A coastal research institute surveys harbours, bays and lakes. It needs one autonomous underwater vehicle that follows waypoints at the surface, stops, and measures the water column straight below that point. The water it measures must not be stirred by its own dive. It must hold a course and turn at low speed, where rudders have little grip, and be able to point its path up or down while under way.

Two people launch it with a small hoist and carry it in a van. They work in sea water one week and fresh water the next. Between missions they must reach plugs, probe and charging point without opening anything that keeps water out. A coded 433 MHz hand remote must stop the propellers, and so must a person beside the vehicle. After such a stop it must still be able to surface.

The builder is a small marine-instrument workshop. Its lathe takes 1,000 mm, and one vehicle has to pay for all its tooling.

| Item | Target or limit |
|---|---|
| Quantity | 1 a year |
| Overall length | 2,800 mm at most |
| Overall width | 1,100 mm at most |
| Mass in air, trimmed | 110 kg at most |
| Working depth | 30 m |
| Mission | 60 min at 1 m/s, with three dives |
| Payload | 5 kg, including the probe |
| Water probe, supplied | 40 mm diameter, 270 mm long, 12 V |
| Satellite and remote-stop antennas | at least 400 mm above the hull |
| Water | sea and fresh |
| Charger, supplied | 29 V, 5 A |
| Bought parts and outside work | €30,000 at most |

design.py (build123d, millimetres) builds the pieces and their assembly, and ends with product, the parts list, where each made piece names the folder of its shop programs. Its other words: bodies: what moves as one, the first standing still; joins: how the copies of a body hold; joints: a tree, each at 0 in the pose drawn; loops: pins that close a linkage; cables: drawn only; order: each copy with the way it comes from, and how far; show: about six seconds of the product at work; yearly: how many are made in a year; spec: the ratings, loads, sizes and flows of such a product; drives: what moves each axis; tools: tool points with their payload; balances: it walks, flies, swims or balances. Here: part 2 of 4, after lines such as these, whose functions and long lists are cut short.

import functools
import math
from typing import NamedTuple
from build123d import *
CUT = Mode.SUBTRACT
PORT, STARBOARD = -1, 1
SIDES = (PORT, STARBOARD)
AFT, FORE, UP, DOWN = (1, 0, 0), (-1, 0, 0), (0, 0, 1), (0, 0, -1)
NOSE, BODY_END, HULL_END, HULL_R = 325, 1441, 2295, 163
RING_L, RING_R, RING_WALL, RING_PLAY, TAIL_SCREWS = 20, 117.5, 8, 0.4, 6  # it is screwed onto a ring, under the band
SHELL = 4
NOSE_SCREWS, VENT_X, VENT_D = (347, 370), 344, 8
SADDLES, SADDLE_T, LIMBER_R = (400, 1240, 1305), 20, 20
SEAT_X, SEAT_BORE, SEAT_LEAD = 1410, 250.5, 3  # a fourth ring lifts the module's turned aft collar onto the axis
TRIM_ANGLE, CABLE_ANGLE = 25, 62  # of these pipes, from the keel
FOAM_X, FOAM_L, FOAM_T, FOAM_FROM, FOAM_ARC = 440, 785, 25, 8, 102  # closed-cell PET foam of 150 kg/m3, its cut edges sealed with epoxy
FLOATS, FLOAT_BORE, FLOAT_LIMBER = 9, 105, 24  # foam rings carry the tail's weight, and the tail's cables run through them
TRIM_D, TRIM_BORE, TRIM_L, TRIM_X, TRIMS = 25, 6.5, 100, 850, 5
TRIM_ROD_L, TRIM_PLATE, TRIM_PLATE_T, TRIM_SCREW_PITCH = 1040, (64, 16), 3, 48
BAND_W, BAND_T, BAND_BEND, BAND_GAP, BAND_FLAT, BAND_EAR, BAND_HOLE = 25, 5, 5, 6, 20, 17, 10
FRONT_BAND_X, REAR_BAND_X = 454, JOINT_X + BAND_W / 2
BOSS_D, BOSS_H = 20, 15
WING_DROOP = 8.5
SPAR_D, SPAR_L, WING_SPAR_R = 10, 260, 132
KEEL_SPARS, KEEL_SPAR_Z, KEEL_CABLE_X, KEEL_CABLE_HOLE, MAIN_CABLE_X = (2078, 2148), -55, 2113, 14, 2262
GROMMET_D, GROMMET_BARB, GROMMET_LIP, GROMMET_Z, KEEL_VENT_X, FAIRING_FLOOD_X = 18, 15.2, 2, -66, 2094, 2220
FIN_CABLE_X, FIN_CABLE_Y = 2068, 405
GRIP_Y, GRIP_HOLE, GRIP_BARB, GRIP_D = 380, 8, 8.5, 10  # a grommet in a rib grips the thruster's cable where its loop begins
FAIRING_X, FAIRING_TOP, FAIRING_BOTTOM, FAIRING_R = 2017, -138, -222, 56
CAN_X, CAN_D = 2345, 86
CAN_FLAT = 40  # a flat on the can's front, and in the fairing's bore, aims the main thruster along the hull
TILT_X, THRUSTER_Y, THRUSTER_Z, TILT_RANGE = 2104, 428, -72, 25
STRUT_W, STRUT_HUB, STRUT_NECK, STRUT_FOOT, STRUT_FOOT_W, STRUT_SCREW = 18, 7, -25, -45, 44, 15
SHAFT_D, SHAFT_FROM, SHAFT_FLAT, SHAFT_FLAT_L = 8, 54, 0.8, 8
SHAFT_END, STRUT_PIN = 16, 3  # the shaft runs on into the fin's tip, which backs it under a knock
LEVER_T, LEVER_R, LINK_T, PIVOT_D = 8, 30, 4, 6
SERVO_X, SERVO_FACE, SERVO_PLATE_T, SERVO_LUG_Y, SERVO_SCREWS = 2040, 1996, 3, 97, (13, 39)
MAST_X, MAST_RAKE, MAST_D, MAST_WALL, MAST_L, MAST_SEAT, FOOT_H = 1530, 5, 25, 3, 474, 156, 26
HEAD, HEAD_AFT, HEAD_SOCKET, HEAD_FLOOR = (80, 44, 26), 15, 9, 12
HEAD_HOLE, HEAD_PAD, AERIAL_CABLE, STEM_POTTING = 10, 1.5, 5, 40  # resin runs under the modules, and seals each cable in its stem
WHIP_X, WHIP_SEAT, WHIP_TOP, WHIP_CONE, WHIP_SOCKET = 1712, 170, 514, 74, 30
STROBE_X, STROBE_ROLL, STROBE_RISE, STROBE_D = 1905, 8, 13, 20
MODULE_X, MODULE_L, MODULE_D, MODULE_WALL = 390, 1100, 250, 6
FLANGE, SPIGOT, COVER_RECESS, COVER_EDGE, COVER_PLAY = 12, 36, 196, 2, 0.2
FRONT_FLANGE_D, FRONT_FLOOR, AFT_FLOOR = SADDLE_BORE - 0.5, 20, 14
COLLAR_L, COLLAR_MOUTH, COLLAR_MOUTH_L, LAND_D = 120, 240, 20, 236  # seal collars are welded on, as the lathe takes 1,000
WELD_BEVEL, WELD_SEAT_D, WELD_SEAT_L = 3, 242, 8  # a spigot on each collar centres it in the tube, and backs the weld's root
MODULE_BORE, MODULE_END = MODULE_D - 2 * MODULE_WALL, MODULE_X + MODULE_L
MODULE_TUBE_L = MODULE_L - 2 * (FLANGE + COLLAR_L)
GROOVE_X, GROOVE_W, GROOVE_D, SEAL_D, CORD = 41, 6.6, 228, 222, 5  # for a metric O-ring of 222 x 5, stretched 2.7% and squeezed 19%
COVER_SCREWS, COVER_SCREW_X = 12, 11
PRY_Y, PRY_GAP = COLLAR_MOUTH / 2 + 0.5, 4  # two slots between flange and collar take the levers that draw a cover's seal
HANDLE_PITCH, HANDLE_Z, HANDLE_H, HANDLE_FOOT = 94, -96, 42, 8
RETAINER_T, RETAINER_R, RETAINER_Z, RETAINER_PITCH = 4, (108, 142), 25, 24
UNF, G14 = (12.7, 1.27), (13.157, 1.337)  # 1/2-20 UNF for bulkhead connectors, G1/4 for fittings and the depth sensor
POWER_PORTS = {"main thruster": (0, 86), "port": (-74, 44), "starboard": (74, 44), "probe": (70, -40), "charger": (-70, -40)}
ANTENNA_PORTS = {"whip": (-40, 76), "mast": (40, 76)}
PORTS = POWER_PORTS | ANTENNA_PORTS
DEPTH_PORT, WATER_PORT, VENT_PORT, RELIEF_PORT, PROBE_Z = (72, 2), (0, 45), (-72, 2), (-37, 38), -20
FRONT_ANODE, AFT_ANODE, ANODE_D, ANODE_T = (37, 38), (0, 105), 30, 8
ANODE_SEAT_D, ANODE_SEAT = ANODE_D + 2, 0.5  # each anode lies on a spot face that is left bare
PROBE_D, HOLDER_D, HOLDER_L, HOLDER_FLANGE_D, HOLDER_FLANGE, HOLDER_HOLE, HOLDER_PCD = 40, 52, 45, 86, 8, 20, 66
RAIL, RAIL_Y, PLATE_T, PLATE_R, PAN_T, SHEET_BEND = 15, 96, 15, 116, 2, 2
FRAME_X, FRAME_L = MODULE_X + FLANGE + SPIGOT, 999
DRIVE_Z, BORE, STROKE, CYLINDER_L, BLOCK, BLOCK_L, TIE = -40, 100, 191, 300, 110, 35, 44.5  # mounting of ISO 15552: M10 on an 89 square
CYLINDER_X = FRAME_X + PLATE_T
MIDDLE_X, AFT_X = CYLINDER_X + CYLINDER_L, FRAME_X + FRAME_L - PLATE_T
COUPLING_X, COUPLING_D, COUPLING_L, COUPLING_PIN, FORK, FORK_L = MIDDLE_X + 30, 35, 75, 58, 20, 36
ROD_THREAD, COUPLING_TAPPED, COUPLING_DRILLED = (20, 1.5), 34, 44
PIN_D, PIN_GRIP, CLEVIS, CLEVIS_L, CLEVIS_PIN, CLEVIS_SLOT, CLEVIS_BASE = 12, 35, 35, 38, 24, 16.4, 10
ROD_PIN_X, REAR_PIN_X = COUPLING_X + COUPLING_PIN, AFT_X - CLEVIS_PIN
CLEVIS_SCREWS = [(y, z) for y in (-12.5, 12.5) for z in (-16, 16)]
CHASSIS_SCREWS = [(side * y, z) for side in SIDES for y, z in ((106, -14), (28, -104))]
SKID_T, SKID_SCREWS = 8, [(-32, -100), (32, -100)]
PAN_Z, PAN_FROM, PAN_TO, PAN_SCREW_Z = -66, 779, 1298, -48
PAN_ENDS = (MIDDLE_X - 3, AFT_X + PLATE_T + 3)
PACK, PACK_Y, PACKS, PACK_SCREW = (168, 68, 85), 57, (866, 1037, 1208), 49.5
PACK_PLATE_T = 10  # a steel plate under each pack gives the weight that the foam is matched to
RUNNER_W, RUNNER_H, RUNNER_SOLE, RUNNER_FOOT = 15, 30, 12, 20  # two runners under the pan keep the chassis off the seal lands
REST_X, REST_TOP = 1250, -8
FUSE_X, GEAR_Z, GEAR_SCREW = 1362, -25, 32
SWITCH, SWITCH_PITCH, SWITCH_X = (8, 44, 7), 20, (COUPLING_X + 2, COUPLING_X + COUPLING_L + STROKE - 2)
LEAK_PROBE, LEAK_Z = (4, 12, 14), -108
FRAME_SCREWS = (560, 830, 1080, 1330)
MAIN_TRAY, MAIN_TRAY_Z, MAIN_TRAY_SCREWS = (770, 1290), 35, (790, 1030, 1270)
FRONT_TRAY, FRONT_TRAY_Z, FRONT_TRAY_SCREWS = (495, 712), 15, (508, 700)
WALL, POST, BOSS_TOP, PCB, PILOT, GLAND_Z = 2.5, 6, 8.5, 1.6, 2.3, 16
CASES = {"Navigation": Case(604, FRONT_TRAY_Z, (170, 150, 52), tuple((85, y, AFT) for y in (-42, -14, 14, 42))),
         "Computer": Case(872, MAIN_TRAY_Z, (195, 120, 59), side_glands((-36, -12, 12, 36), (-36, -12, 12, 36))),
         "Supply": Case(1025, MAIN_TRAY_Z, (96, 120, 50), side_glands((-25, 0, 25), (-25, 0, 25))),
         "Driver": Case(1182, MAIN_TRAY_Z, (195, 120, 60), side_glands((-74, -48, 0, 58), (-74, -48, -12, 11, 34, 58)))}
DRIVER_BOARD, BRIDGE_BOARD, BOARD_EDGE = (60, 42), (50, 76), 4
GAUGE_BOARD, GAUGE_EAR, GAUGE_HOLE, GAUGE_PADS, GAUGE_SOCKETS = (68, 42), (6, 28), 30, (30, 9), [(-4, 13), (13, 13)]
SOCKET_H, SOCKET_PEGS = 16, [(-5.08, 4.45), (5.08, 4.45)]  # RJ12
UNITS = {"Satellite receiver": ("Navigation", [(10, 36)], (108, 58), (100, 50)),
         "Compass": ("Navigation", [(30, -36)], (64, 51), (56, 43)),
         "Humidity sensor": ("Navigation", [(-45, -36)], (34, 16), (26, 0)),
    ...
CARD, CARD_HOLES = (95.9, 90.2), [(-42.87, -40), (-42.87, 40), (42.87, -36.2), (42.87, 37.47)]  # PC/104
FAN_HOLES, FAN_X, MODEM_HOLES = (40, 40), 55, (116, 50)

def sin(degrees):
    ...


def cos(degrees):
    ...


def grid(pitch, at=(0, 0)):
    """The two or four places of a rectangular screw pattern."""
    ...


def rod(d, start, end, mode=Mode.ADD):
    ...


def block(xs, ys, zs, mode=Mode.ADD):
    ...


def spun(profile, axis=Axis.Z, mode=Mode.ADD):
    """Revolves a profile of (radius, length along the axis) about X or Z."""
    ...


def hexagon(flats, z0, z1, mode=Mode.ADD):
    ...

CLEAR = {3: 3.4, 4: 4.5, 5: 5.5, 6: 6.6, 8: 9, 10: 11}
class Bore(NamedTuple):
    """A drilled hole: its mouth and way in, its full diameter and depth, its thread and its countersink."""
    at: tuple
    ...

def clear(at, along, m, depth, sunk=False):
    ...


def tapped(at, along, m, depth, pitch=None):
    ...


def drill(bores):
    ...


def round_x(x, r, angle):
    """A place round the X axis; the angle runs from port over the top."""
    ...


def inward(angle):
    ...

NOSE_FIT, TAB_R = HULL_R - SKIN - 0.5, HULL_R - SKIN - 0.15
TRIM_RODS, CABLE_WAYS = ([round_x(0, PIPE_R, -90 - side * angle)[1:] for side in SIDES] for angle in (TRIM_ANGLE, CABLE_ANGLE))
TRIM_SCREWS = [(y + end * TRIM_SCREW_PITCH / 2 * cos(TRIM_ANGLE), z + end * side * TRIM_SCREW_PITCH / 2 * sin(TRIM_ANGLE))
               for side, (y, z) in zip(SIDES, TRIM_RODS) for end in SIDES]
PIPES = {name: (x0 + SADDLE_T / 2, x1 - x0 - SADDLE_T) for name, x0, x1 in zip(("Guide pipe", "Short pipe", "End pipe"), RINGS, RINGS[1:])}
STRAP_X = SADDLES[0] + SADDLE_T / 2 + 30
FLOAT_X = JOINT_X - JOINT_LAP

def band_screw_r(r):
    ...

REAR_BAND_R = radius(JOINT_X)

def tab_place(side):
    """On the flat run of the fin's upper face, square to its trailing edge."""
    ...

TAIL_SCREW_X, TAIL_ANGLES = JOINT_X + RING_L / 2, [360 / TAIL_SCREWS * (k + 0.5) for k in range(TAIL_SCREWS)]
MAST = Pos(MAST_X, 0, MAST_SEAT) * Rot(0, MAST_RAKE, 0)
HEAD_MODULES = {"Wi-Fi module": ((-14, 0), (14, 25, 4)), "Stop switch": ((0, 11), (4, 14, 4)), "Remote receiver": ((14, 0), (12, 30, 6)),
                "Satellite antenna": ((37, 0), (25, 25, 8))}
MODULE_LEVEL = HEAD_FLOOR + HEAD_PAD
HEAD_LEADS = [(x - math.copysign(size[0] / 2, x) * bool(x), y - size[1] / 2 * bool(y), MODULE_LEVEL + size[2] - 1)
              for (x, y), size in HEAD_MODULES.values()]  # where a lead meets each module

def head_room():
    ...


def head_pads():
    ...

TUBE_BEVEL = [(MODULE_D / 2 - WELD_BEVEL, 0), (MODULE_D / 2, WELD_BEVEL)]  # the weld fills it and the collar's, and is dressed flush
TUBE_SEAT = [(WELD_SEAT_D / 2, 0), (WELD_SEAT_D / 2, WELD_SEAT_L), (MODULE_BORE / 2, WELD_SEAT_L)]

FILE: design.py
def make_module_tube():
    with BuildPart() as tube:
        end = TUBE_SEAT[::-1] + TUBE_BEVEL
        spun(end + [(r, MODULE_TUBE_L - x) for r, x in end[::-1]], Axis.X)
    return tube.part


COVER_ANGLES = [360 / COVER_SCREWS * (k + 0.5) for k in range(COVER_SCREWS)]
SCREW_SUNK = 0.3
COLLAR_BORES = [clear(round_x(COVER_SCREW_X, MODULE_D / 2 - SCREW_SUNK + 0.1, a), inward(a), 6, 7, sunk=True) for a in COVER_ANGLES]
COLLAR_END, WELD_SPIGOT_R = COLLAR_L + WELD_SEAT_L - 0.5, WELD_SEAT_D / 2 - 0.1
COLLAR_INSIDE = [(COLLAR_MOUTH / 2 + 0.5, 0), (COLLAR_MOUTH / 2, 1.5), (COLLAR_MOUTH / 2, COLLAR_MOUTH_L), (LAND_D / 2, COLLAR_MOUTH_L + 5)]
COLLAR_RAMP = [(MODULE_BORE / 2 + 0.5, COLLAR_END), (LAND_D / 2, COLLAR_END - 6)]  # the chassis rides up it, out of the tube
COLLAR_SPIGOT = [(WELD_SPIGOT_R - 0.5, COLLAR_END), (WELD_SPIGOT_R, COLLAR_END - 0.5), (WELD_SPIGOT_R, COLLAR_L),
                 *((r, COLLAR_L - x) for r, x in TUBE_BEVEL)]


def make_seal_collar():
    """The O-ring passes 1 clear of the screw holes in the wider mouth, and seals on the land behind them, 90 from the weld."""
    with BuildPart() as collar:
        spun([*COLLAR_INSIDE, *COLLAR_RAMP[::-1], *COLLAR_SPIGOT, (MODULE_D / 2, 0)], Axis.X)
        drill(COLLAR_BORES)
    return collar.part


COVER_L, COVER_PILOT, COVER_LAND = FLANGE + SPIGOT, COLLAR_MOUTH / 2 - COVER_PLAY, LAND_D / 2 - COVER_PLAY
COVER_OUTSIDE = [(COVER_LAND - 1, COVER_L), (COVER_LAND, COVER_L - 1), (COVER_LAND, FLANGE + COLLAR_MOUTH_L),
                 (COVER_PILOT, FLANGE + COLLAR_MOUTH_L - 2), (COVER_PILOT, FLANGE), (MODULE_D / 2, FLANGE)]
COVER_RIM_BORES = [tapped(round_x(FLANGE + COVER_SCREW_X, COVER_PILOT, a), inward(a), 6, 13) for a in COVER_ANGLES]
HOLDER_SCREWS = [(HOLDER_PCD / 2 * cos(a), HOLDER_PCD / 2 * sin(a)) for a in (30, 150, 270)]
HANDLE_SCREWS = grid((HANDLE_PITCH, 0), (0, HANDLE_Z))


def port(place, thread):
    return tapped((0, *place), AFT, thread[0], FRONT_FLOOR + 3, thread[1])


class Cover(NamedTuple):
    """An end cover: its flange, its floor, the place of its anode, and the holes in its outer and its inner face."""
    flange_d: float
    floor: float
    anode: tuple
    outer: list
    inner: list


def blind(places, depth):
    return [tapped((0, *place), AFT, 6, depth) for place in places]


FRONT_COVER = Cover(FRONT_FLANGE_D, FRONT_FLOOR, FRONT_ANODE,
                    [*(port(p, UNF) for p in PORTS.values()), *(port(p, G14) for p in (DEPTH_PORT, WATER_PORT, VENT_PORT, RELIEF_PORT)),
                     *blind([*HANDLE_SCREWS, *grid((2 * RETAINER_R[0], 0), (0, RETAINER_Z))], 14),
                     *blind([FRONT_ANODE, *((y, PROBE_Z + z) for y, z in HOLDER_SCREWS)], 10)],
                    [tapped((COVER_L, y, z), FORE, 6, 12) for y, z in CHASSIS_SCREWS])
AFT_COVER = Cover(MODULE_D, AFT_FLOOR, AFT_ANODE, blind(HANDLE_SCREWS, 14) + blind([AFT_ANODE], 10), [])


def make_cover(size):
    r, lead = size.flange_d / 2, (size.flange_d - MODULE_D) / 2
    groove = [(COVER_LAND, GROOVE_X + GROOVE_W / 2), (GROOVE_D / 2, GROOVE_X + GROOVE_W / 2), (GROOVE_D / 2, GROOVE_X - GROOVE_W / 2),
              (COVER_LAND, GROOVE_X - GROOVE_W / 2)]
    with BuildPart() as cover:
        spun([(0, size.floor), (COVER_RECESS / 2, size.floor), (COVER_RECESS / 2, COVER_L), *COVER_OUTSIDE[:2], *groove, *COVER_OUTSIDE[2:],
              *[(r, FLANGE - lead)] * (lead > 0), (r, COVER_EDGE), (r - COVER_EDGE, 0), (0, 0)], Axis.X)
        fillet([e for e in cover.edges().filter_by(GeomType.CIRCLE) if abs(e.radius - COVER_RECESS / 2) < 0.1 and e.center().X < size.floor + 1], 1.2)
        for side in SIDES:
            block((FLANGE - PRY_GAP, FLANGE), (side * PRY_Y, side * (r + 1)), (-r, r), CUT)
        rod(ANODE_SEAT_D, (0, *size.anode), (ANODE_SEAT, *size.anode), CUT)
        drill(COVER_RIM_BORES + size.outer + size.inner)
    return cover.part


def make_front_cover():
    return make_cover(FRONT_COVER)


def make_aft_cover():
    return make_cover(AFT_COVER)


def retainer_outline():
    with BuildSketch() as outline:
        with Locations((sum(RETAINER_R) / 2, 0)):
            RectangleRounded(RETAINER_R[1] - RETAINER_R[0] + 18, RETAINER_PITCH + 18, 8)
        with Locations((RETAINER_R[0], 0), *grid((0, RETAINER_PITCH), (RETAINER_R[1], 0))):
            Circle(CLEAR[6] / 2, mode=CUT)
    return outline.sketch


def make_retainer():
    with BuildPart() as retainer:
        extrude(retainer_outline(), RETAINER_T)
    return retainer.part


HOLDER_SET_SCREW = (0, HOLDER_D / 2, 28)
HOLDER_BORES = [*(clear((y, z, HOLDER_FLANGE), DOWN, 6, HOLDER_FLANGE + 1) for y, z in HOLDER_SCREWS), tapped(HOLDER_SET_SCREW, (0, -1, 0), 6, 9)]
HOLDER_SOCKET = [(PROBE_D / 2 + 1.1, HOLDER_L), (PROBE_D / 2 + 0.1, HOLDER_L - 1), (PROBE_D / 2 + 0.1, HOLDER_FLANGE),
                 (HOLDER_HOLE / 2, HOLDER_FLANGE)]


def make_probe_holder():
    with BuildPart() as holder:
        spun([(HOLDER_HOLE / 2, 0), (HOLDER_FLANGE_D / 2, 0), (HOLDER_FLANGE_D / 2, HOLDER_FLANGE), (HOLDER_D / 2, HOLDER_FLANGE),
              (HOLDER_D / 2, HOLDER_L), *HOLDER_SOCKET])
        drill(HOLDER_BORES)
    return holder.part


# ================================================================ chassis
RAIL_SCREWS = [x + PLATE_T / 2 for x in (FRAME_X, MIDDLE_X, AFT_X)]
PAN_Y = RAIL_Y - PAN_T
LOWER_RAIL_BORES = [*(clear((x - FRAME_X, RAIL / 2, 0), (0, -1, 0), 6, RAIL + 1, sunk=True) for x in RAIL_SCREWS),
                    *(tapped((x - FRAME_X, 0, RAIL / 2), DOWN, 5, RAIL + 2) for x in FRAME_SCREWS)]
UPPER_RAIL_BORES = [*(clear((x - FRAME_X, RAIL / 2, 0), (0, -1, 0), 6, RAIL + 1, sunk=True) for x in RAIL_SCREWS[::2]),
                    *(clear((x - FRAME_X, 0, RAIL / 2), DOWN, 5, RAIL + 1) for x in FRAME_SCREWS),
                    *(tapped((x - FRAME_X, -RAIL / 2, 0), (0, 1, 0), 4, RAIL + 2) for x in MAIN_TRAY_SCREWS + FRONT_TRAY_SCREWS)]
BAR_BORES = [tapped((x, 0, 0), way, 6, 17) for x, way in ((0, AFT), (2 * RAIL_Y, FORE))]


def make_bar(length, bores):
    with BuildPart() as bar:
        block((0, length), (-RAIL / 2, RAIL / 2), (-RAIL / 2, RAIL / 2))
        drill(bores)
    return bar.part


def make_lower_rail():
    return make_bar(FRAME_L, LOWER_RAIL_BORES)


def make_upper_rail():
    return make_bar(FRAME_L, UPPER_RAIL_BORES)


def make_cross_bar():
    return make_bar(2 * RAIL_Y, BAR_BORES)


def edge_bores(half_width, rail_only=False):
    places = [(RAIL / 2, 6, 17)] + [(PAN_SCREW_Z, 5, 12)] * (not rail_only)
    return [tapped((side * half_width, z, PLATE_T / 2), (-side, 0, 0), m, depth) for side in SIDES for z, m, depth in places]


def face_bores(places, m):
    return [clear((y, z, PLATE_T), DOWN, m, PLATE_T + 0.5) for y, z in places]


CYLINDER_SCREWS = grid((2 * TIE, 2 * TIE), (0, DRIVE_Z))
PLATE_BORES = {"front": face_bores(CHASSIS_SCREWS, 6) + edge_bores(RAIL_Y, rail_only=True),
               "middle": face_bores(CYLINDER_SCREWS, 10) + edge_bores(PAN_Y),
               "aft": face_bores([(y, DRIVE_Z + z) for y, z in CLEVIS_SCREWS], 6) + edge_bores(PAN_Y)
               + [tapped((y, z, PLATE_T), DOWN, 5, PLATE_T + 2) for y, z in SKID_SCREWS]}


def plate_outline(which):
    """The three cross plates lie in the XY plane, X to starboard and Y up."""
    with BuildSketch() as outline:
        Circle(PLATE_R)
        with Locations((0, RAIL)):
            Rectangle(2 * (PLATE_R if which == "front" else PAN_Y), 2 * PLATE_R, align=(Align.CENTER, Align.MAX), mode=Mode.INTERSECT)
        if which == "front":
            with Locations([(side * (RAIL_Y + RAIL), RAIL) for side in SIDES]):
                Rectangle(2 * RAIL, 2 * RAIL + 0.6, mode=CUT)
            with Locations([(side * 66, DRIVE_Z) for side in SIDES]):
                Circle(24, mode=CUT)
        if which == "aft":
            with Locations([(side * 50, DRIVE_Z + 10) for side in SIDES]):
                Circle(16, mode=CUT)
        else:
            with Locations((0, DRIVE_Z)):
                Circle(27.8, mode=CUT)  # for the cylinder's spigots of 55
    return outline.sketch


def make_plate(which):
    with BuildPart() as plate:
        extrude(plate_outline(which), PLATE_T)
        drill(PLATE_BORES[which])
    return plate.part


def make_front_plate():
    return make_plate("front")


def make_middle_plate():
    return make_plate("middle")


def make_aft_plate():
    return make_plate("aft")


SKID_BORES = [clear((y, z, SKID_T), DOWN, 5, SKID_T + 1) for y, z in SKID_SCREWS]


def skid_outline():
    with BuildSketch() as outline:
        Circle(LAND_D / 2 - 0.4)
        with Locations((0, -88)):
            Rectangle(110, 40, align=(Align.CENTER, Align.MAX), mode=Mode.INTERSECT)
        fillet(outline.vertices(), 4)
    return outline.sketch


def make_skid():
    with BuildPart() as skid:
        extrude(skid_outline(), SKID_T)
        drill(SKID_BORES)
    return skid.part


COUPLING_BORES = [Bore((COUPLING_PIN, 0, COUPLING_D / 2), DOWN, PIN_D, COUPLING_D + 3, reamed=True)]


def make_rod_coupling():
    """M20 x 1.5 on the piston rod, and a fork for the actuator's eye."""
    with BuildPart() as fork:
        r = COUPLING_D / 2
        spun([(0, 0), (r - 1, 0), (r, 1), (r, COUPLING_L - 1), (r - 1, COUPLING_L), (0, COUPLING_L)], Axis.X)
        block((COUPLING_L - FORK_L, COUPLING_L), (-r, r), (-FORK / 2, FORK / 2), CUT)
        drill([Bore((0, 0, 0), AFT, ROD_THREAD[0] - ROD_THREAD[1], COUPLING_DRILLED, *ROD_THREAD, COUPLING_TAPPED), *COUPLING_BORES])
    return fork.part


CLEVIS_H = 45
CLEVIS_BORES = [Bore((-CLEVIS_PIN, CLEVIS / 2, 0), (0, -1, 0), PIN_D, CLEVIS + 3, reamed=True),
                *(tapped((0, y, z), FORE, 6, 12) for y, z in CLEVIS_SCREWS)]


def make_clevis():
    with BuildPart() as clevis:
        block((-CLEVIS_L, 0), (-CLEVIS / 2, CLEVIS / 2), (-CLEVIS_H / 2, CLEVIS_H / 2))
        block((-CLEVIS_L, -CLEVIS_BASE), (-CLEVIS_SLOT / 2, CLEVIS_SLOT / 2), (-CLEVIS_H, CLEVIS_H), CUT)
        drill(CLEVIS_BORES)
    return clevis.part


PIN_GROOVE, PIN_GROOVE_Z, PIN_R = (9, 1.3), -PIN_GRIP - 0.2, (PIN_D - 0.05) / 2  # DIN 6799 size 9
PIN_PROFILE = [(PIN_R - 0.7, PIN_GROOVE_Z - 5), (PIN_R, PIN_GROOVE_Z - 4.3), (PIN_R, 0), (8, 0), (8, 3)]


def make_clevis_pin():
    with BuildPart() as pin:
        spun([(0, PIN_PROFILE[0][1]), *PIN_PROFILE, (0, PIN_PROFILE[-1][1])])
        root, (top, bottom) = PIN_GROOVE[0] / 2, (PIN_GROOVE_Z, PIN_GROOVE_Z - PIN_GROOVE[1])
        spun([(root, top), (PIN_D, top), (PIN_D, bottom), (root, bottom)], mode=CUT)
    return pin.part


def channel(x0, x1, half_width, web_z, rim_z):
    """A bent channel along X: the outer face of its web at web_z, its flanges ending at rim_z."""
    way = math.copysign(1, rim_z - web_z)
    with BuildPart() as bent:
        with BuildSketch(Plane.YZ.offset(x0)):
            with Locations((0, web_z + way * 100)):
                RectangleRounded(2 * half_width, 200, SHEET_BEND + PAN_T)
                RectangleRounded(2 * (half_width - PAN_T), 200 - 2 * PAN_T, SHEET_BEND, mode=CUT)
            with Locations((0, (web_z + rim_z) / 2)):
                Rectangle(3 * half_width, abs(rim_z - web_z), mode=Mode.INTERSECT)
        extrude(amount=x1 - x0)
    return bent.part


PACK_SCREWS = [(x + end * PACK_SCREW, side * PACK_Y) for x in PACKS for side in SIDES for end in SIDES]
REST_SCREWS = grid((0, 32), (REST_X, 0))
PAN_EDGE = PAN_Z + 8
SWITCH_SCREWS = [hole for x in SWITCH_X for hole in grid((0, SWITCH_PITCH), (x, 0))]
PAN_FLOOR_HOLES = [(x, y, CLEAR[5]) for x, y in PACK_SCREWS] + [(x, y, CLEAR[3]) for x, y in REST_SCREWS + SWITCH_SCREWS]
PAN_WALL_HOLES = [*((x, z, CLEAR[m]) for x in RAIL_SCREWS[1:] for z, m in ((RAIL / 2, 6), (PAN_SCREW_Z, 5))),
                  *((FUSE_X + end * GEAR_SCREW, GEAR_Z, CLEAR[4]) for end in SIDES)]


def pierce(floor_holes, wall_holes):
    for x, y, d in floor_holes:
        rod(d, (x, y, -100), (x, y, 100), CUT)
    for x, z, d in wall_holes:
        rod(d, (x, -100, z), (x, 100, z), CUT)


def make_battery_pan():
    """It carries the packs, and its walls take the actuator's push back to the cylinder."""
    with BuildPart() as pan:
        add(channel(*PAN_ENDS, RAIL_Y, PAN_Z - PAN_T, RAIL))
        for xs in zip(PAN_ENDS, (PAN_FROM, PAN_TO)):
            block(xs, (-100, 100), (-100, PAN_EDGE), CUT)
        pierce(PAN_FLOOR_HOLES, PAN_WALL_HOLES)
    return pan.part


def case_posts(name):
    return grid([s - 2 * POST for s in CASES[name].size[:2]])


def tray_holes(*names):
    return [(CASES[name].x + x, y, CLEAR[3]) for name in names for x, y in case_posts(name)]


UPPER_Z = 1.5 * RAIL
MAIN_TRAY_RIM, FRONT_TRAY_RIM = 16, 34
MAIN_TRAY_HOLES = tray_holes("Computer", "Supply", "Driver"), [(x, UPPER_Z, CLEAR[4]) for x in MAIN_TRAY_SCREWS]
FRONT_TRAY_HOLES = tray_holes("Navigation"), [(x, UPPER_Z, CLEAR[4]) for x in FRONT_TRAY_SCREWS]


def make_main_tray():
    with BuildPart() as tray:
        add(channel(*MAIN_TRAY, RAIL_Y, MAIN_TRAY_Z, MAIN_TRAY_RIM))
        pierce(*MAIN_TRAY_HOLES)
    return tray.part


def make_front_tray():
    with BuildPart() as tray:
        add(channel(*FRONT_TRAY, RAIL_Y, FRONT_TRAY_Z - PAN_T, FRONT_TRAY_RIM))
        pierce(*FRONT_TRAY_HOLES)
    return tray.part


RUNNER_Z, RUNNER_SCREWS = PAN_Z - PAN_T - RUNNER_H, sorted({x for x, _ in PACK_SCREWS})
RUNNER_BORES = [clear((x, 0, RUNNER_W / 2), (0, 1, 0), 5, RUNNER_H + 1, sunk=True) for x in RUNNER_SCREWS]


def runner_outline():
    """Its sole lies on the X axis and has a ramp at each end; a foot at each pack screw bears on the pan."""
    with BuildSketch() as outline:
        Polygon((PAN_FROM + 15, 0), (PAN_TO - 15, 0), (PAN_TO, 6), (PAN_TO, RUNNER_H), (PAN_FROM, RUNNER_H), (PAN_FROM, 6), align=None)
        for x0, x1 in zip(RUNNER_SCREWS, RUNNER_SCREWS[1:]):
            with Locations(((x0 + x1) / 2, RUNNER_SOLE + RUNNER_H / 2)):
                RectangleRounded(x1 - x0 - RUNNER_FOOT, RUNNER_H, 8, mode=CUT)
    return outline.sketch


def make_chassis_runner():
    with BuildPart() as runner:
        extrude(runner_outline(), RUNNER_W)
        drill(RUNNER_BORES)
    return runner.part


def pack_plate_outline():
    with BuildSketch() as outline:
        RectangleRounded(*PACK[:2], 17)
        with Locations(grid((2 * PACK_SCREW, 0))):
            Circle(CLEAR[5] / 2, mode=CUT)
    return outline.sketch


def make_pack_plate():
    """It lies between a battery pack and the pan, and the pack's screws pass through it."""
    with BuildPart() as plate:
        extrude(pack_plate_outline(), PACK_PLATE_T)
    return plate.part


def make_actuator_rest():
    """It steadies the actuator's tube between the packs, and carries the gauge board."""
    with BuildPart() as rest:
        block((-34, 34), (-22, 22), (PAN_Z, REST_TOP - 5))
        rod(41.4, (-40, 0, DRIVE_Z), (40, 0, DRIVE_Z), CUT)
        for x in (-GAUGE_HOLE, GAUGE_HOLE):
            rod(7, (x, 0, REST_TOP - 6), (x, 0, REST_TOP))
            rod(PILOT, (x, 0, REST_TOP - 9), (x, 0, REST_TOP), CUT)
        for _, y in REST_SCREWS:
            rod(PILOT, (0, y, PAN_Z), (0, y, PAN_Z + 9), CUT)
    return rest.part


# ================================================================ boxes and boards
def unit_screws(name):
    _, places, _, pattern = UNITS[name]
    return [hole for place in places for hole in grid(pattern, place)]


def make_box(name):
    (length, width, height), glands = CASES[name].size, CASES[name].glands
    bosses = [(hole, PILOT) for unit in UNITS if UNITS[unit][0] == name for hole in unit_screws(unit)]
    bosses += [(hole, 4) for hole in CARD_HOLES if name == "Computer"]
    with BuildPart() as box:
        with BuildSketch():
            RectangleRounded(length, width, 5)
        extrude(amount=height)
        with BuildSketch(Plane.XY.offset(WALL)):
            Rectangle(length - 2 * WALL, width - 2 * WALL)
            with Locations(case_posts(name)):
                RectangleRounded(POST + 3, POST + 3, 1, mode=CUT)
        extrude(amount=height, mode=CUT)
        for (x, y), d in bosses:
            rod(d + 4.7, (x, y, WALL), (x, y, BOSS_TOP))
            rod(d, (x, y, 0), (x, y, BOSS_TOP), CUT)
        for x, y in case_posts(name):
            rod(PILOT, (x, y, 0), (x, y, height), CUT)
        for x, y, way in glands:
            rod(12.3, (x, y, GLAND_Z), Vector(x, y, GLAND_Z) - Vector(way) * WALL, CUT)
        if name in ("Computer", "Navigation"):  # the fan's air leaves here, and the module's air reaches the humidity sensor
            with BuildSketch(Plane.YZ.offset(-length / 2)):
                with Locations((0, height / 2)), GridLocations(10, 0, 7, 1):
                    SlotOverall(30, 4, rotation=90)
            extrude(amount=WALL, mode=CUT)
    return box.part


def lid_outline(name):
    with BuildSketch() as outline:
        RectangleRounded(*CASES[name].size[:2], 5)
        with Locations(case_posts(name) + {"Navigation": grid(MODEM_HOLES), "Computer": grid(FAN_HOLES, (FAN_X, 0))}.get(name, [])):
            Circle(CLEAR[3] / 2, mode=CUT)
        if name == "Computer":
            with Locations((FAN_X, 0)):
                Circle(22, mode=CUT)
    return outline.sketch


LID_T = 3


def make_lid(name):
    with BuildPart() as lid:
        extrude(lid_outline(name), LID_T)
    return lid.part


def make_board(size, holes):
    with BuildPart() as board:
        with BuildSketch():
            Rectangle(*size)
            with Locations(holes):
                Circle(1.6, mode=CUT)
        extrude(amount=PCB)
    return board.part


def make_gauge_board():
    """Each of its two ears has a screw hole between two wire pads. Its lamps are read on the bench; afloat it reports to the computer."""
    with BuildPart() as board:
        with BuildSketch() as outline:
            Rectangle(GAUGE_BOARD[0] - 2 * GAUGE_EAR[0], GAUGE_BOARD[1])
            Rectangle(GAUGE_BOARD[0], GAUGE_EAR[1])
            fillet(outline.vertices(), 1)
            with Locations(grid((2 * GAUGE_HOLE, 0))):
                Circle(1.6, mode=CUT)
            with Locations(grid([2 * s for s in GAUGE_PADS])):
                Circle(1.5, mode=CUT)
            with Locations(GAUGE_SOCKETS), Locations(SOCKET_PEGS):
                Circle(1.6, mode=CUT)
        extrude(amount=PCB)
    return board.part


def make_driver_board():
    return make_board(DRIVER_BOARD, grid(UNITS["Driver board"][3]))


def make_bridge_board():
    return make_board(BRIDGE_BOARD, grid(UNITS["Bridge board"][3]))


# ================================================================ bought units
def blade(sections, pitch, thickness, tip_r):
    """A propeller blade that stands along Z, from its sections (radius, chord); a negative pitch drives ahead as its joint turns forward."""
    with BuildPart() as vane:
        for r, chord in sections:
            half = thickness * (1.25 - 0.75 * r / tip_r) / 2
            with BuildSketch(Plane.XY.offset(r).rotated((0, 0, math.degrees(math.atan(pitch / (2 * math.pi * r)))))):
                with BuildLine():
                    ThreePointArc((0, -chord / 2), (half, 0), (0, chord / 2))
                    ThreePointArc((0, chord / 2), (-half, 0), (0, -chord / 2))
                make_face()
        loft()
        rod(2 * tip_r, (-60, 0, 0), (60, 0, 0), Mode.INTERSECT)
    return vane.part


def duct(x0, x1, bore, outside):
    """A Kort nozzle: a round lip in front and a thin edge behind."""
    r, t, length = bore / 2, (outside - bore) / 2, x1 - x0
    with BuildSketch() as section:
        with BuildLine():
            lip = ThreePointArc((x0 + 0.3 * t, r + t), (x0, r + 0.65 * t), (x0 + 0.3 * t, r + 0.3 * t))
            throat = ThreePointArc(lip @ 1, (x0 + 0.2 * length, r + 0.09 * t), (x0 + 0.4 * length, r))
            Polyline(throat @ 1, (x1, r + 0.05 * t), (x1, r + 0.35 * t))
            ThreePointArc((x1, r + 0.35 * t), (x0 + length / 2, r + 0.82 * t), lip @ 0)
        make_face()
    revolve(section.sketch, Axis.X)


MAIN_PLUG, SIDE_PLUG, PLUG_WALL, PLUG_SOCKET = (14, 12), (12, 8), 2.5, 5  # diameter and length of the plug at each thruster
MAIN_LEAD = (-MAIN_PLUG[1], -254)


def make_main_thruster():
    """Duct, strut and gear pod, with the motor can at right angles under them; the origin is where the two axes meet."""
    r = CAN_D / 2
    with BuildPart() as thruster:
        duct(-27, 78, 182, 220)
        spun([(0, -46), (10, -46), (19, -40), (23, -28), (23, 28), (7.1, 28), (7.1, 0), (0, 0)], Axis.X)
        with BuildSketch():
            Ellipse(20, 8)
        extrude(amount=100, both=True)
        rod(14.2, (0, 0, 0), (29, 0, 0), CUT)
        spun([(0, -244), (r - 5, -244), (r, -239), (r, FAIRING_TOP), (r + 3, FAIRING_TOP), (r + 3, FAIRING_TOP + 7),
              (r - 8, -120), (20, -112), (20, -102), (0, -102)])
        block((-r, -CAN_FLAT), (-r, r), (-244, FAIRING_TOP), CUT)
        rod(34, (18, 0, -244), (18, 0, -278))
        rod(MAIN_PLUG[0] - 2 * PLUG_WALL, (18, 0, MAIN_LEAD[1]), (-PLUG_SOCKET, 0, MAIN_LEAD[1]))
        block((-18, 14), (-9, 9), (103, 113))
    return thruster.part


def make_main_propeller():
    with BuildPart() as propeller:
        spun([(0, 0.5), (7, 0.5), (7, 29), (22, 29), (22, 70), (17, 86), (11, 94), (11, 108), (6, 114), (0, 114)], Axis.X)
        vane = Pos(50, 0, 0) * blade(((14, 34), (52, 66), (93, 104)), -170, 7, 89)
        add([vane.rotate(Axis.X, 120 * k + 2) for k in range(3)])
    return propeller.part


SIDE_FACE, SIDE_DUCT = -34, (116, 170)
SIDE_NOSE = SIDE_FACE - SIDE_PLUG[1]


def make_side_thruster():
    """Motor, stator vanes and duct; the origin is on its axis, under the mounting pad."""
    pad = STRUT_FOOT - THRUSTER_Z
    with BuildPart() as thruster:
        duct(*SIDE_DUCT, 80, 97)
        rod(SIDE_PLUG[0] - 2 * PLUG_WALL, (SIDE_FACE - PLUG_SOCKET, 0, 0), (SIDE_FACE, 0, 0))
        spun([(0, SIDE_FACE), (11, SIDE_FACE), (11, -30), (19, -26), (23, -19), (25, -19), (25, -10),
              (23, -10), (23, 82), (21, 96), (13, 126), (3.1, 126), (3.1, 105), (0, 105)], Axis.X)
        block((-STRUT_FOOT_W / 2, STRUT_FOOT_W / 2), (-10, 10), (12, pad))
        with BuildSketch():
            Polygon((100, 15), (118, 8), (125, 8), (125, 45), (119, 45), align=None)
        vane = extrude(amount=1.5, both=True, mode=Mode.PRIVATE)
        add([vane.rotate(Axis.X, 45 + 90 * k) for k in range(4)])
        for side in SIDES:
            rod(4, (side * STRUT_SCREW, 0, pad), (side * STRUT_SCREW, 0, pad - 12), CUT)
    return thruster.part


def make_side_propeller():
    with BuildPart() as propeller:
        spun([(0, 105.5), (3, 105.5), (3, 127), (11, 127), (10, 152), (5, 162), (0, 163)], Axis.X)
        vane = Pos(141, 0, 0) * blade(((6, 14), (22, 22), (40, 26)), -70, 3, 38.5)
        add([vane.rotate(Axis.X, 180 * k + 20) for k in range(2)])
    return propeller.part


def make_thruster_plug(d, length):
    with BuildPart() as plug:
        grip = d / 2 - PLUG_WALL - 0.15
        spun([(grip, 0), (d / 2, 0), (d / 2 - 1, length), (0, length), (0, PLUG_SOCKET), (grip, PLUG_SOCKET)])
    return plug.part


def make_tilt_servo():
    """The case, with its output along +Y and its origin on the centre line; the lead leaves a gland in its aft face."""
    face = SERVO_FACE - SERVO_X
    with BuildPart() as servo:
        with BuildSketch(Plane.XZ.offset(-3)):
            with Locations((face, 0)):
                RectangleRounded(62, 34, 4, align=(Align.MIN, Align.CENTER))
        extrude(amount=-46)
        rod(20, (0, 49, 0), (0, SHAFT_FROM - 0.5, 0))
        rod(SHAFT_D + 0.1, (0, 35, 0), (0, SHAFT_FROM, 0), CUT)
        rod(10, (18, 26, 0), (26, 26, 0))
        for y in SERVO_SCREWS:
            rod(4, (face, y, 0), (face + 9, y, 0), CUT)
    return servo.part


def make_servo_shaft():
    with BuildPart() as shaft:
        rod(SHAFT_D, (0, 35.2, 0), (0, SHAFT_FROM + LEVER_T, 0))
        block((-SHAFT_D, SHAFT_FLAT - SHAFT_D / 2), (SHAFT_FROM, SHAFT_FROM + LEVER_T), (-SHAFT_D, SHAFT_D), CUT)
    return shaft.part


PISTON_X = BLOCK_L + 4.5


def make_ballast_cylinder():
    """End blocks, barrel and tie rods, along X from the front block's face."""
    # a short special: 300 over the blocks, where the stock ISO 15552 cylinder has 338
    inner = CYLINDER_L - BLOCK_L
    with BuildPart() as cylinder:
        for x in (0, inner):
            with BuildSketch(Plane.YZ.offset(x)):
                RectangleRounded(BLOCK, BLOCK, 10)
            extrude(amount=BLOCK_L)
        rod(BORE + 5, (BLOCK_L, 0, 0), (inner, 0, 0))
        rod(55, (-4, 0, 0), (CYLINDER_L + 22, 0, 0))
        rod(BORE, (BLOCK_L, 0, 0), (inner, 0, 0), CUT)
        rod(25.1, (inner, 0, 0), (CYLINDER_L + 22, 0, 0), CUT)
        for y, z in grid((2 * TIE, 2 * TIE)):
            rod(10, (BLOCK_L, y, z), (inner, y, z))
            rod(10, (CYLINDER_L - 18, y, z), (CYLINDER_L, y, z), CUT)
        for x, end in ((BLOCK_L / 2, BLOCK_L), (CYLINDER_L - BLOCK_L / 2, inner)):  # G1/2 ports: water in front, air behind
            rod(20.955, (x, 0, BLOCK / 2 - 14), (x, 0, BLOCK / 2), CUT)
            rod(12, (x, 0, 26), (x, 0, BLOCK / 2), CUT)
            rod(10, (x, 0, 32), (end, 0, 32), CUT)
    return cylinder.part

def make_piston():
    shoulder = COUPLING_X - CYLINDER_X
    with BuildPart() as piston:
        spun([(0, PISTON_X), (BORE / 2 - 0.03, PISTON_X), (BORE / 2 - 0.03, PISTON_X + 30), (12.5, PISTON_X + 30), (12.5, shoulder), (10, shoulder),
              (10, shoulder + 30), (0, shoulder + 30)], Axis.X)
    return piston.part


MOTOR_X, MOTOR_TOP = -52, 128


def make_actuator():
    """Tube, worm housing and upright motor; the origin is its rear pin."""
    with BuildPart() as actuator:
        spun([(12.6, -338), (20, -338), (20, -92), (27, -92), (33, -86), (33, -22), (29, -18), (0, -18), (0, -90), (12.6, -90)], Axis.X)
        with Locations((MOTOR_X, 0, 0)):
            rod(56, (0, 0, 0), (0, 0, 42))
            rod(63, (0, 0, 42), (0, 0, MOTOR_TOP - 4))
            rod(24, (0, 0, 42), (0, 0, MOTOR_TOP))
        rod(24, (0, -8, 0), (0, 8, 0))
        block((-20, 0), (-8, 8), (-12, 12))
        rod(PIN_D, (0, -8, 0), (0, 8, 0), CUT)
    return actuator.part


def make_push_rod():
    with BuildPart() as push_rod:
        rod(25, (19, 0, 0), (270, 0, 0))
        block((COUPLING_L - FORK_L - COUPLING_PIN + 0.05, 22), (-12, 12), (-9.9, 9.9))
        rod(PIN_D, (0, 0, -10), (0, 0, 10), CUT)
    return push_rod.part


def make_battery_pack():
    """Eight cells and their protection board between two caps; the pack's maker sets two M5 inserts into the lower one, clear of the cells."""
    with BuildPart() as pack:
        for z in (0, PACK[2] - 8):
            with BuildSketch(Plane.XY.offset(z)):
                RectangleRounded(*PACK[:2], 17)
            extrude(amount=8)
        with BuildSketch(Plane.XY.offset(8)):
            with Locations((-16.5, 0)), GridLocations(33, 33, 4, 2):
                Circle(16.3)
            with Locations((66, 0)):
                Rectangle(28, 48)
            Rectangle(132, 33)
        extrude(amount=PACK[2] - 16)
        for x in (-PACK_SCREW, PACK_SCREW):
            rod(5, (x, 0, 0), (x, 0, 12), CUT)
    return pack.part


def make_unit(size, holes, parts):
    """A bought board or module: its plate, and the blocks (x, y, length, width, height) on it."""
    with BuildPart() as unit:
        add(make_board(size, holes))
        for x, y, length, width, height in parts:
            block((x - length / 2, x + length / 2), (y - width / 2, y + width / 2), (PCB, PCB + height))
    return unit.part


CARD_PLUGS = [(0, side * 40.5, 72, 9, 12) for side in SIDES]
UNIT_PARTS = {"Satellite receiver": [(30, 0, 32, 54, 6), (50, 6, 8, 8, 12), (-10, 10, 16, 14, 2), (-14, -12, 20, 12, 2), (50, -10, 6, 16, 12)],
              "Compass": [(27, -6, 8, 22, 12), (0, 0, 12, 12, 2), (-14, 12, 12, 10, 9), (-12, -12, 10, 10, 3)],
              "Humidity sensor": [(0, 0, 10, 10, 6)],
              "Converter 5 V": [(0, 0, 26, 68, 22)], "Converter 12 V": [(0, 0, 26, 68, 22)], "Bus terminal": [(0, 0, 18, 68, 18)],
              "Servo controller": [(0, -33, 40, 8, 13), (0, 33, 40, 8, 13), (0, 0, 10, 36, 5), (-18, 0, 10, 20, 10), (18, 0, 8, 24, 4)],
              "Computer card": CARD_PLUGS + [(18, -12, 38, 38, 11), (-22, 16, 24, 24, 3), (-24, -18, 20, 20, 5)],
              "Serial card": CARD_PLUGS + [(-15, 0, 20, 20, 3), (20, 12, 14, 14, 3), (20, -14, 14, 14, 3)],
              "Analogue card": CARD_PLUGS + [(0, 0, 14, 36, 4), (-26, 0, 12, 20, 6)]}


def make_bought_board(name):
    size, holes = (UNITS[name][2], grid(UNITS[name][3])) if name in UNITS else (CARD, CARD_HOLES)
    return make_unit(size, holes, UNIT_PARTS[name])


def make_modem():
    with BuildPart() as modem:
        with BuildSketch():
            RectangleRounded(137, 67, 4)
        extrude(amount=29)
        chamfer(modem.edges().group_by(Axis.Z)[-1], 2)
        for x, y in grid(MODEM_HOLES):
            rod(3, (x, y, 0), (x, y, 7), CUT)
    return modem.part


def make_fan():
    with BuildPart() as fan:
        with BuildSketch():
            RectangleRounded(50, 50, 4)
            Circle(23, mode=CUT)
            Circle(11)
            Rectangle(48, 3)
            Rectangle(3, 48)
            with Locations(grid(FAN_HOLES)):
                Circle(PILOT / 2, mode=CUT)
        extrude(amount=10)
    return fan.part


def make_wall_unit(length, width, height):
    """The fuse block or the power relay: a body on a foot with two tapped holes."""
    with BuildPart() as unit:
        block((-40, 40), (-width / 2, width / 2), (0, 9))
        block((-length / 2, length / 2), (-width / 2, width / 2), (9, height))
        for x in (-GEAR_SCREW, GEAR_SCREW):
            rod(4, (x, 0, 0), (x, 0, 9), CUT)
    return unit.part


def make_stroke_switch():
    """It senses through the middle of its upper face."""
    with BuildPart() as switch:
        Box(*SWITCH, align=(Align.CENTER, Align.CENTER, Align.MIN))
        for x, y in grid((0, SWITCH_PITCH)):
            rod(3, (x, y, 0), (x, y, 6), CUT)
    return switch.part


def make_leak_probe():
    with BuildPart() as probe:
        Box(*LEAK_PROBE, align=(Align.MIN, Align.CENTER, Align.CENTER))
    return probe.part


def make_handle():
    """A bow along X, counterbored for two screws."""
    with BuildPart() as handle:
        with BuildSketch(Plane.XZ):
            RectangleRounded(HANDLE_PITCH + 20, 2 * HANDLE_H, 14)
            RectangleRounded(HANDLE_PITCH - 20, 2 * (HANDLE_H - 12), 8, mode=CUT)
        extrude(amount=8, both=True)
        split(bisect_by=Plane.XY)
        for x, y in grid((HANDLE_PITCH, 0)):
            rod(CLEAR[6], (x, y, 0), (x, y, HANDLE_FOOT), CUT)
            rod(11, (x, y, HANDLE_FOOT), (x, y, HANDLE_H), CUT)
    return handle.part


def make_fitting(thread, stem, flats, body, length, bore=0.0):
    """A screwed-in unit along Z: its thread under the face, a hexagon, and a round body."""
    with BuildPart() as fitting:
        rod(thread, (0, 0, -stem), (0, 0, 0))
        hexagon(flats, 0, 7)
        if length > 7:
            rod(body, (0, 0, 7), (0, 0, length))
        if bore:
            rod(bore, (0, 0, -stem), (0, 0, length), CUT)
    return fitting.part


def make_relief_valve():
    """Its poppet and spring lie between the bore and the outlets in its cap, and are not drawn."""
    with BuildPart() as valve:
        add(make_fitting(G14[0], 12, 19, 17, 16))
        rod(7, (0, 0, -12), (0, 0, 7), CUT)
        rod(3, (-9, 0, 12), (9, 0, 12), CUT)
    return valve.part


CONNECTOR_L, CONNECTOR_STEM, PLUG_L = 24, 24, 40


def make_connector():
    return make_fitting(UNF[0], CONNECTOR_STEM, 19, 15.5, CONNECTOR_L)


def make_plug():
    with BuildPart() as plug:
        spun([(7.9, -14), (10.5, -14), (10.5, 14), (8, 18), (5, PLUG_L), (0, PLUG_L), (0, 0), (7.55, 0), (7.55, -13)])
    return plug.part


HOSE_D, HOSE_BORE, HOSE_IN = 12, 8, 20
ELBOW_X, ELBOW_RISE, ELBOW_L, UNION_L = CYLINDER_X + BLOCK_L / 2, WATER_PORT[1] - DRIVE_Z - BLOCK / 2, 26, 26


def make_water_union():
    with BuildPart() as union:
        add(make_fitting(G14[0], 8, 19, 19, UNION_L, HOSE_BORE))
        rod(HOSE_D, (0, 0, UNION_L - HOSE_IN), (0, 0, UNION_L), CUT)
    return union.part


def make_water_elbow():
    with BuildPart() as elbow:
        add(make_fitting(20.955, 10, 24, 19, ELBOW_RISE + 9.5))
        rod(18, (0, 0, ELBOW_RISE), (0, -ELBOW_L, ELBOW_RISE))
        rod(HOSE_BORE + 1, (0, 0, -10), (0, 0, ELBOW_RISE + 5), CUT)
        rod(HOSE_BORE, (0, 0, ELBOW_RISE), (0, -ELBOW_L, ELBOW_RISE), CUT)
        rod(HOSE_D, (0, HOSE_IN - ELBOW_L, ELBOW_RISE), (0, -ELBOW_L, ELBOW_RISE), CUT)
    return elbow.part


def make_water_hose():
    """It is straight: pushed into the elbow, it enters the union as the front cover goes on."""
    with BuildPart() as hose:
        with BuildSketch(Plane((ELBOW_X - ELBOW_L + HOSE_IN, *WATER_PORT), z_dir=FORE)):
            Circle(HOSE_D / 2)
            Circle(HOSE_BORE / 2, mode=CUT)
        extrude(amount=ELBOW_X - ELBOW_L - (MODULE_X + FRONT_FLOOR + UNION_L) + 2 * HOSE_IN)
    return hose.part


def make_probe():
    """Conductivity, temperature and depth, with a slotted guard over the cells."""
    with BuildPart() as probe:
        r = PROBE_D / 2
        spun([(0, 0), (r, 0), (r, 270), (r - 3, 270), (r - 3, 220), (6, 220), (6, 255), (0, 255)])
        for turn in (0, 90):
            with BuildSketch(Plane.XZ.rotated((0, 0, turn)).offset(10)):
                with Locations((0, 245)):
                    SlotOverall(34, 10, rotation=90)
            extrude(amount=15, mode=CUT)
        rod(12, (0, 0, 130), (r + 10, 0, 130))
    return probe.part


def make_whip():
    length = WHIP_TOP - WHIP_SEAT - WHIP_CONE + WHIP_SOCKET
    with BuildPart() as whip:
        spun([(0, 0), (6, 0), (6, length - 22), (9.5, length - 22), (9.5, length - 2), (7.5, length), (0, length)])
    return whip.part


def make_head_module(name):
    with BuildPart() as module:
        Box(*HEAD_MODULES[name][1], align=(Align.CENTER, Align.CENTER, Align.MIN))
    return module.part


def make_potting():
    with BuildPart() as potting:
        extrude(head_room(), HEAD[2] - HEAD_FLOOR)
        rod(HEAD_HOLE, (0, 0, HEAD_SOCKET), (0, 0, HEAD_FLOOR))
        extrude(head_pads(), HEAD_PAD, mode=CUT)
        for name, (at, _) in HEAD_MODULES.items():
            add(Pos(*at, MODULE_LEVEL) * make_head_module(name), mode=CUT)
        rod(AERIAL_CABLE, (0, 0, HEAD_SOCKET), (0, 0, MODULE_LEVEL), CUT)
        for x, y, z in HEAD_LEADS:  # the room that the leads take
            block((min(x, -0.6), max(x, 0.6)), (-0.6, max(y, 0.6)), (MODULE_LEVEL, z + 0.6), CUT)
    return potting.part


def make_strobe():
    with BuildPart() as strobe:
        spun([(0, -20), (7, -20), (7, -14), (STROBE_D / 2, -14), (STROBE_D / 2, 26), (7, 30), (0, 30)], Axis.X)
    return strobe.part


def make_strobe_lens():
    with BuildPart() as lens:
        spun([(0, -32), (7, -32), (STROBE_D / 2, -29), (STROBE_D / 2, -14), (7, -14), (7, -20), (0, -20)], Axis.X)
    return lens.part


# ================================================================ standard parts
KEYS = {3: 2.5, 4: 3, 5: 4, 6: 5, 10: 8}
NUTS = {"ISO10511 M4": (4, 7, 5), "ISO7040 M6": (6, 10, 7), "ISO4032 M6": (6, 10, 5.2), "ISO4035 M12x1.5": (12, 18, 6), "ISO4035 M16": (16, 24, 8)}
EYE_R = 14


def shank(d, length):
    return [(0, -length), (0.4 * d, -length), (d / 2, 0.1 * d - length)]


def make_screw(standard, d, length):
    with BuildPart() as screw:
        if standard == "ISO4762":
            head = {3: 5.5, 4: 7, 5: 8.5, 6: 10, 10: 16}[d] / 2
            spun(shank(d, length) + [(d / 2, 0), (head, 0), (head, 0.9 * d), (head - 0.1 * d, d), (0, d)])
            hexagon(KEYS[d], 0.45 * d, d, CUT)
        elif standard == "ISO10642":
            spun(shank(d, length) + [(d / 2, -0.62 * d), (1.12 * d, 0), (0, 0)])
            hexagon(0.62 * d, -0.44 * d, 0, CUT)
        elif standard == "ISO7380":
            head = {3: 5.7, 4: 7.6, 5: 9.5, 6: 10.5}[d] / 2
            spun(shank(d, length) + [(d / 2, 0), (head, 0), (head, 0.08 * d), (0.9 * head, 0.25 * d), (0.42 * head, 0.55 * d), (0, 0.55 * d)])
            hexagon(0.62 * d, 0.22 * d, d, CUT)
        elif standard == "ISO4026":
            spun(shank(d, length) + [(d / 2, 0), (0, 0)])
            hexagon(d / 2, -0.58 * d, 0, CUT)
        else:
            spun([(0, -length), (0.3, -length), (d / 2, 0.8 * d - length), (d / 2, 0), (2.75, 0), (2.75, 1.4), (1.8, 2.4), (0, 2.4)])
            block((-1.4, 1.4), (-0.3, 0.3), (1.1, 3), CUT)
            block((-0.3, 0.3), (-1.4, 1.4), (1.1, 3), CUT)
    return screw.part


def make_nut(name):
    d, flats, height = NUTS[name]
    with BuildPart() as nut:
        hexagon(flats, 0, height)
        rod(d, (0, 0, 0), (0, 0, height), CUT)
    return nut.part


def make_sleeve(outside, bore, z0, z1):
    with BuildPart() as sleeve:
        spun([(bore / 2, z0), (outside / 2, z0), (outside / 2, z1), (bore / 2, z1)])
    return sleeve.part


def make_shoulder_screw():
    with BuildPart() as screw:
        r, top = (PIVOT_D - 0.02) / 2, LINK_T + 0.3
        spun([(0, -7.5), (2.5, -7.5), (2.5, 0), (r, 0), (r, top), (5, top), (5, top + 4.5), (0, top + 4.5)])
        hexagon(3, top + 2, top + 4.5, CUT)
    return screw.part


def make_spring_pin():
    with BuildPart() as pin:
        add(make_sleeve(STRUT_PIN, 1.8, 0, 14))
        block((0, STRUT_PIN), (-0.15, 0.15), (0, 14), CUT)
    return pin.part


def make_grommet(cable_d, hole, barb, flange):
    """A push-in grommet for a wall of 4; its origin is on the wall's upper face, where its barb grips."""
    lip, groove, bore = flange / 2, hole / 2, cable_d / 2
    with BuildPart() as grommet:
        spun([(bore, GROMMET_LIP), (groove - 0.5, GROMMET_LIP), (barb / 2, 0), (groove, 0), (groove, -SHELL), (lip, -SHELL),
              (groove, -SHELL - GROMMET_LIP), (bore, -SHELL - GROMMET_LIP)])
    return grommet.part


def make_e_clip():
    with BuildPart() as clip:
        add(make_sleeve(18.5, PIN_GROOVE[0], 0, 1.1))
        block((0, 10), (-3.8, 3.8), (0, 1.1), CUT)
    return clip.part


def make_o_ring():
    """As it lies, stretched onto its groove."""
    cord = CORD * math.sqrt((SEAL_D + CORD) / (GROOVE_D + CORD))
    with BuildPart() as ring:
        Torus((GROOVE_D + cord) / 2, cord / 2)
    return ring.part


def make_eye_bolt():
    """Its ring stands fore and aft, in the plane of a sling or a tow line."""
    with BuildPart() as eye:
        spun(shank(8, 13) + [(4, 0), (10, 0), (10, 4), (6, 7), (0, 7)])
        with Locations((0, 0, EYE_R + 4.5)):
            Torus(EYE_R, 4, rotation=(90, 0, 0))
    return eye.part


def make_gland():
    with BuildPart() as gland:
        spun([(3.25, -8), (6, -8), (6, 5.5), (8.35, 5.5), (8.35, 16), (6, 22), (3.25, 22)])
        hexagon(15, 0, 3.5)
        rod(6.5, (0, 0, 0), (0, 0, 3.5), CUT)
    return gland.part


# ================================================================ where each copy lies
def seat(at, out, x=None):
    """The place of a piece whose Z points out of a face."""
    return Location(Plane(at, x_dir=x, z_dir=out))


def across(side):
    return (0, side, 0)


def crosswise(x):
    return seat((x, 0, 0), AFT, across(STARBOARD))


def both_rails(z):
    return [Pos(FRAME_X, -RAIL_Y - RAIL / 2, z) * Rot(180, 0, 0), Pos(FRAME_X, RAIL_Y + RAIL / 2, z)]


def on_case(name, x=0.0, y=0.0, z=0.0):
    return (CASES[name].x + x, y, CASES[name].z + z)


def lid_top(name):
    return CASES[name].size[2] + LID_T


HERE = [Pos()]
FLIP = Rot(180, 0, 0)
WINGS = [Rot(WING_DROOP, 0, 0), Rot(180 - WING_DROOP, 0, 0)]
MODULE_ENDS = [Pos(MODULE_X, 0, 0), Pos(MODULE_END, 0, 0) * Rot(0, 0, 180)]
BANDS = [(FRONT_BAND_X, HULL_R, PORT), (REAR_BAND_X, REAR_BAND_R, STARBOARD)]
HEAD_AT = MAST * Pos(0, 0, FOOT_H + MAST_L - HEAD_SOCKET)
TRIM_FACE = SADDLES[0] - SADDLE_T / 2
CONNECTORS, ANTENNA_CONNECTORS = ([seat((MODULE_X, *p), FORE) for p in ports.values()] for ports in (POWER_PORTS, ANTENNA_PORTS))
ANODES = [end * seat((ANODE_SEAT, *at), FORE) for end, at in zip(MODULE_ENDS, (FRONT_ANODE, AFT_ANODE))]
HANDLES = [end * seat((0, 0, HANDLE_Z), FORE, across(STARBOARD)) for end in MODULE_ENDS]
WHIP = Pos(WHIP_X, 0, WHIP_SEAT)
GLANDS = [(name, seat(on_case(name, x, y, GLAND_Z), way)) for name in CASES for x, y, way in CASES[name].glands]
PIVOTS = [(x, side) for side in SIDES for x in (SERVO_X, TILT_X)]
PINS = [seat((ROD_PIN_X, 0, DRIVE_Z + PIN_GRIP / 2), UP, AFT), seat((REAR_PIN_X, PIN_GRIP / 2, DRIVE_Z), across(STARBOARD), UP)]
HOLDER = seat((MODULE_X, 0, PROBE_Z), FORE, (0, -1, 0))

AT = {
    "Hull port": HERE, "Hull starboard": HERE, "Nose": HERE, "Tail cone": HERE, "Fin port": HERE, "Fin starboard": HERE,
    "Ventral fin": HERE, "Thruster fairing": HERE, "Antenna deck": HERE, "Whip saddle": HERE, "Strobe clip": HERE,
    "Tail ring": HERE, "Mast saddle": HERE,
    "Wing": WINGS,
    "Saddle": [Pos(x, 0, 0) for x in SADDLES],
    "Module seat": [Pos(SEAT_X, 0, 0)],
    **{name: [Pos(x, y, z) for y, z in TRIM_RODS + CABLE_WAYS] for name, (x, _) in PIPES.items()},
    "Fin tab": [tab_place(side) for side in SIDES],
    "Seam strap": [Pos(STRAP_X, 0, 0), Pos(STRAP_X, 0, 0) * FLIP],
    "Foam shell": [Pos(FOAM_X, 0, 0) * Rot(a, 0, 0) for a in (FOAM_FROM, -FOAM_FROM - FOAM_ARC)],
    "Tail float": [crosswise(FLOAT_X - k * FOAM_T) for k in range(1, FLOATS + 1)],
    "Spar": [wing * seat((x, -WING_SPAR_R, 0), across(PORT)) for wing in WINGS for x in SADDLES[1:]]
    + [seat((x, 0, KEEL_SPAR_Z), DOWN) for x in KEEL_SPARS],
    "Trim rod": [seat((TRIM_FACE - 12, y, z), FORE) for y, z in TRIM_RODS],
    "Trim weight": [seat((TRIM_X + k * TRIM_L, y, z), AFT) for y, z in TRIM_RODS for k in range(TRIMS)],
    "Trim plate": [crosswise(TRIM_FACE - TRIM_PLATE_T) * Pos(y, z) * Rot(0, 0, side * TRIM_ANGLE) for side, (y, z) in zip(SIDES, TRIM_RODS)],
    "Trim nut": [seat((x, y, z), way) for y, z in TRIM_RODS
                 for x, way in ((TRIM_X + TRIMS * TRIM_L, AFT), (TRIM_X, FORE), (TRIM_FACE, AFT), (TRIM_FACE - TRIM_PLATE_T, FORE))],
    "Trim screw": [seat((TRIM_FACE - TRIM_PLATE_T, y, z), FORE) for y, z in TRIM_SCREWS],
    "Nose insert": [seat((x, side * TAB_R, 0), across(side)) for side in SIDES for x in NOSE_SCREWS],
    "Nose screw": [seat((x, side * (HULL_R - 0.1), 0), across(side)) for side in SIDES for x in NOSE_SCREWS],
    "Ring insert": [seat(round_x(TAIL_SCREW_X, RING_R - 0.05, a), round_x(0, 1, a)) for a in TAIL_ANGLES],
    "Tail screw": [seat(round_x(TAIL_SCREW_X, REAR_BAND_R - 0.2, a), round_x(0, 1, a)) for a in TAIL_ANGLES],
    "Grommet": [Pos(KEEL_CABLE_X, 0, GROMMET_Z), Pos(MAIN_CABLE_X, 0, FAIRING_BOTTOM + SHELL)],
    "Fin grommet": [seat((FIN_CABLE_X, side * GRIP_Y, 0), across(-side)) for side in SIDES],
    "Front band": [Pos(FRONT_BAND_X, 0, 0)],
    "Rear band": [Pos(REAR_BAND_X, 0, 0) * FLIP],
    "Eye boss": [Pos(x, 0, r + BAND_T) for x, r, _ in BANDS],
    "Lifting eye": [Pos(x, 0, r + BAND_T + BOSS_H) for x, r, _ in BANDS],
    "Band screw": [Pos(x, side * band_screw_r(r), BAND_GAP / 2 + BAND_T) for x, r, side in BANDS],
    "Band nut": [seat((x, side * band_screw_r(r), -BAND_GAP / 2 - BAND_T), DOWN) for x, r, side in BANDS],
    "Main thruster": [Pos(CAN_X, 0, 0)], "Main propeller": [Pos(CAN_X, 0, 0)],
    "Main plug": [seat((CAN_X, 0, MAIN_LEAD[1]), FORE)],
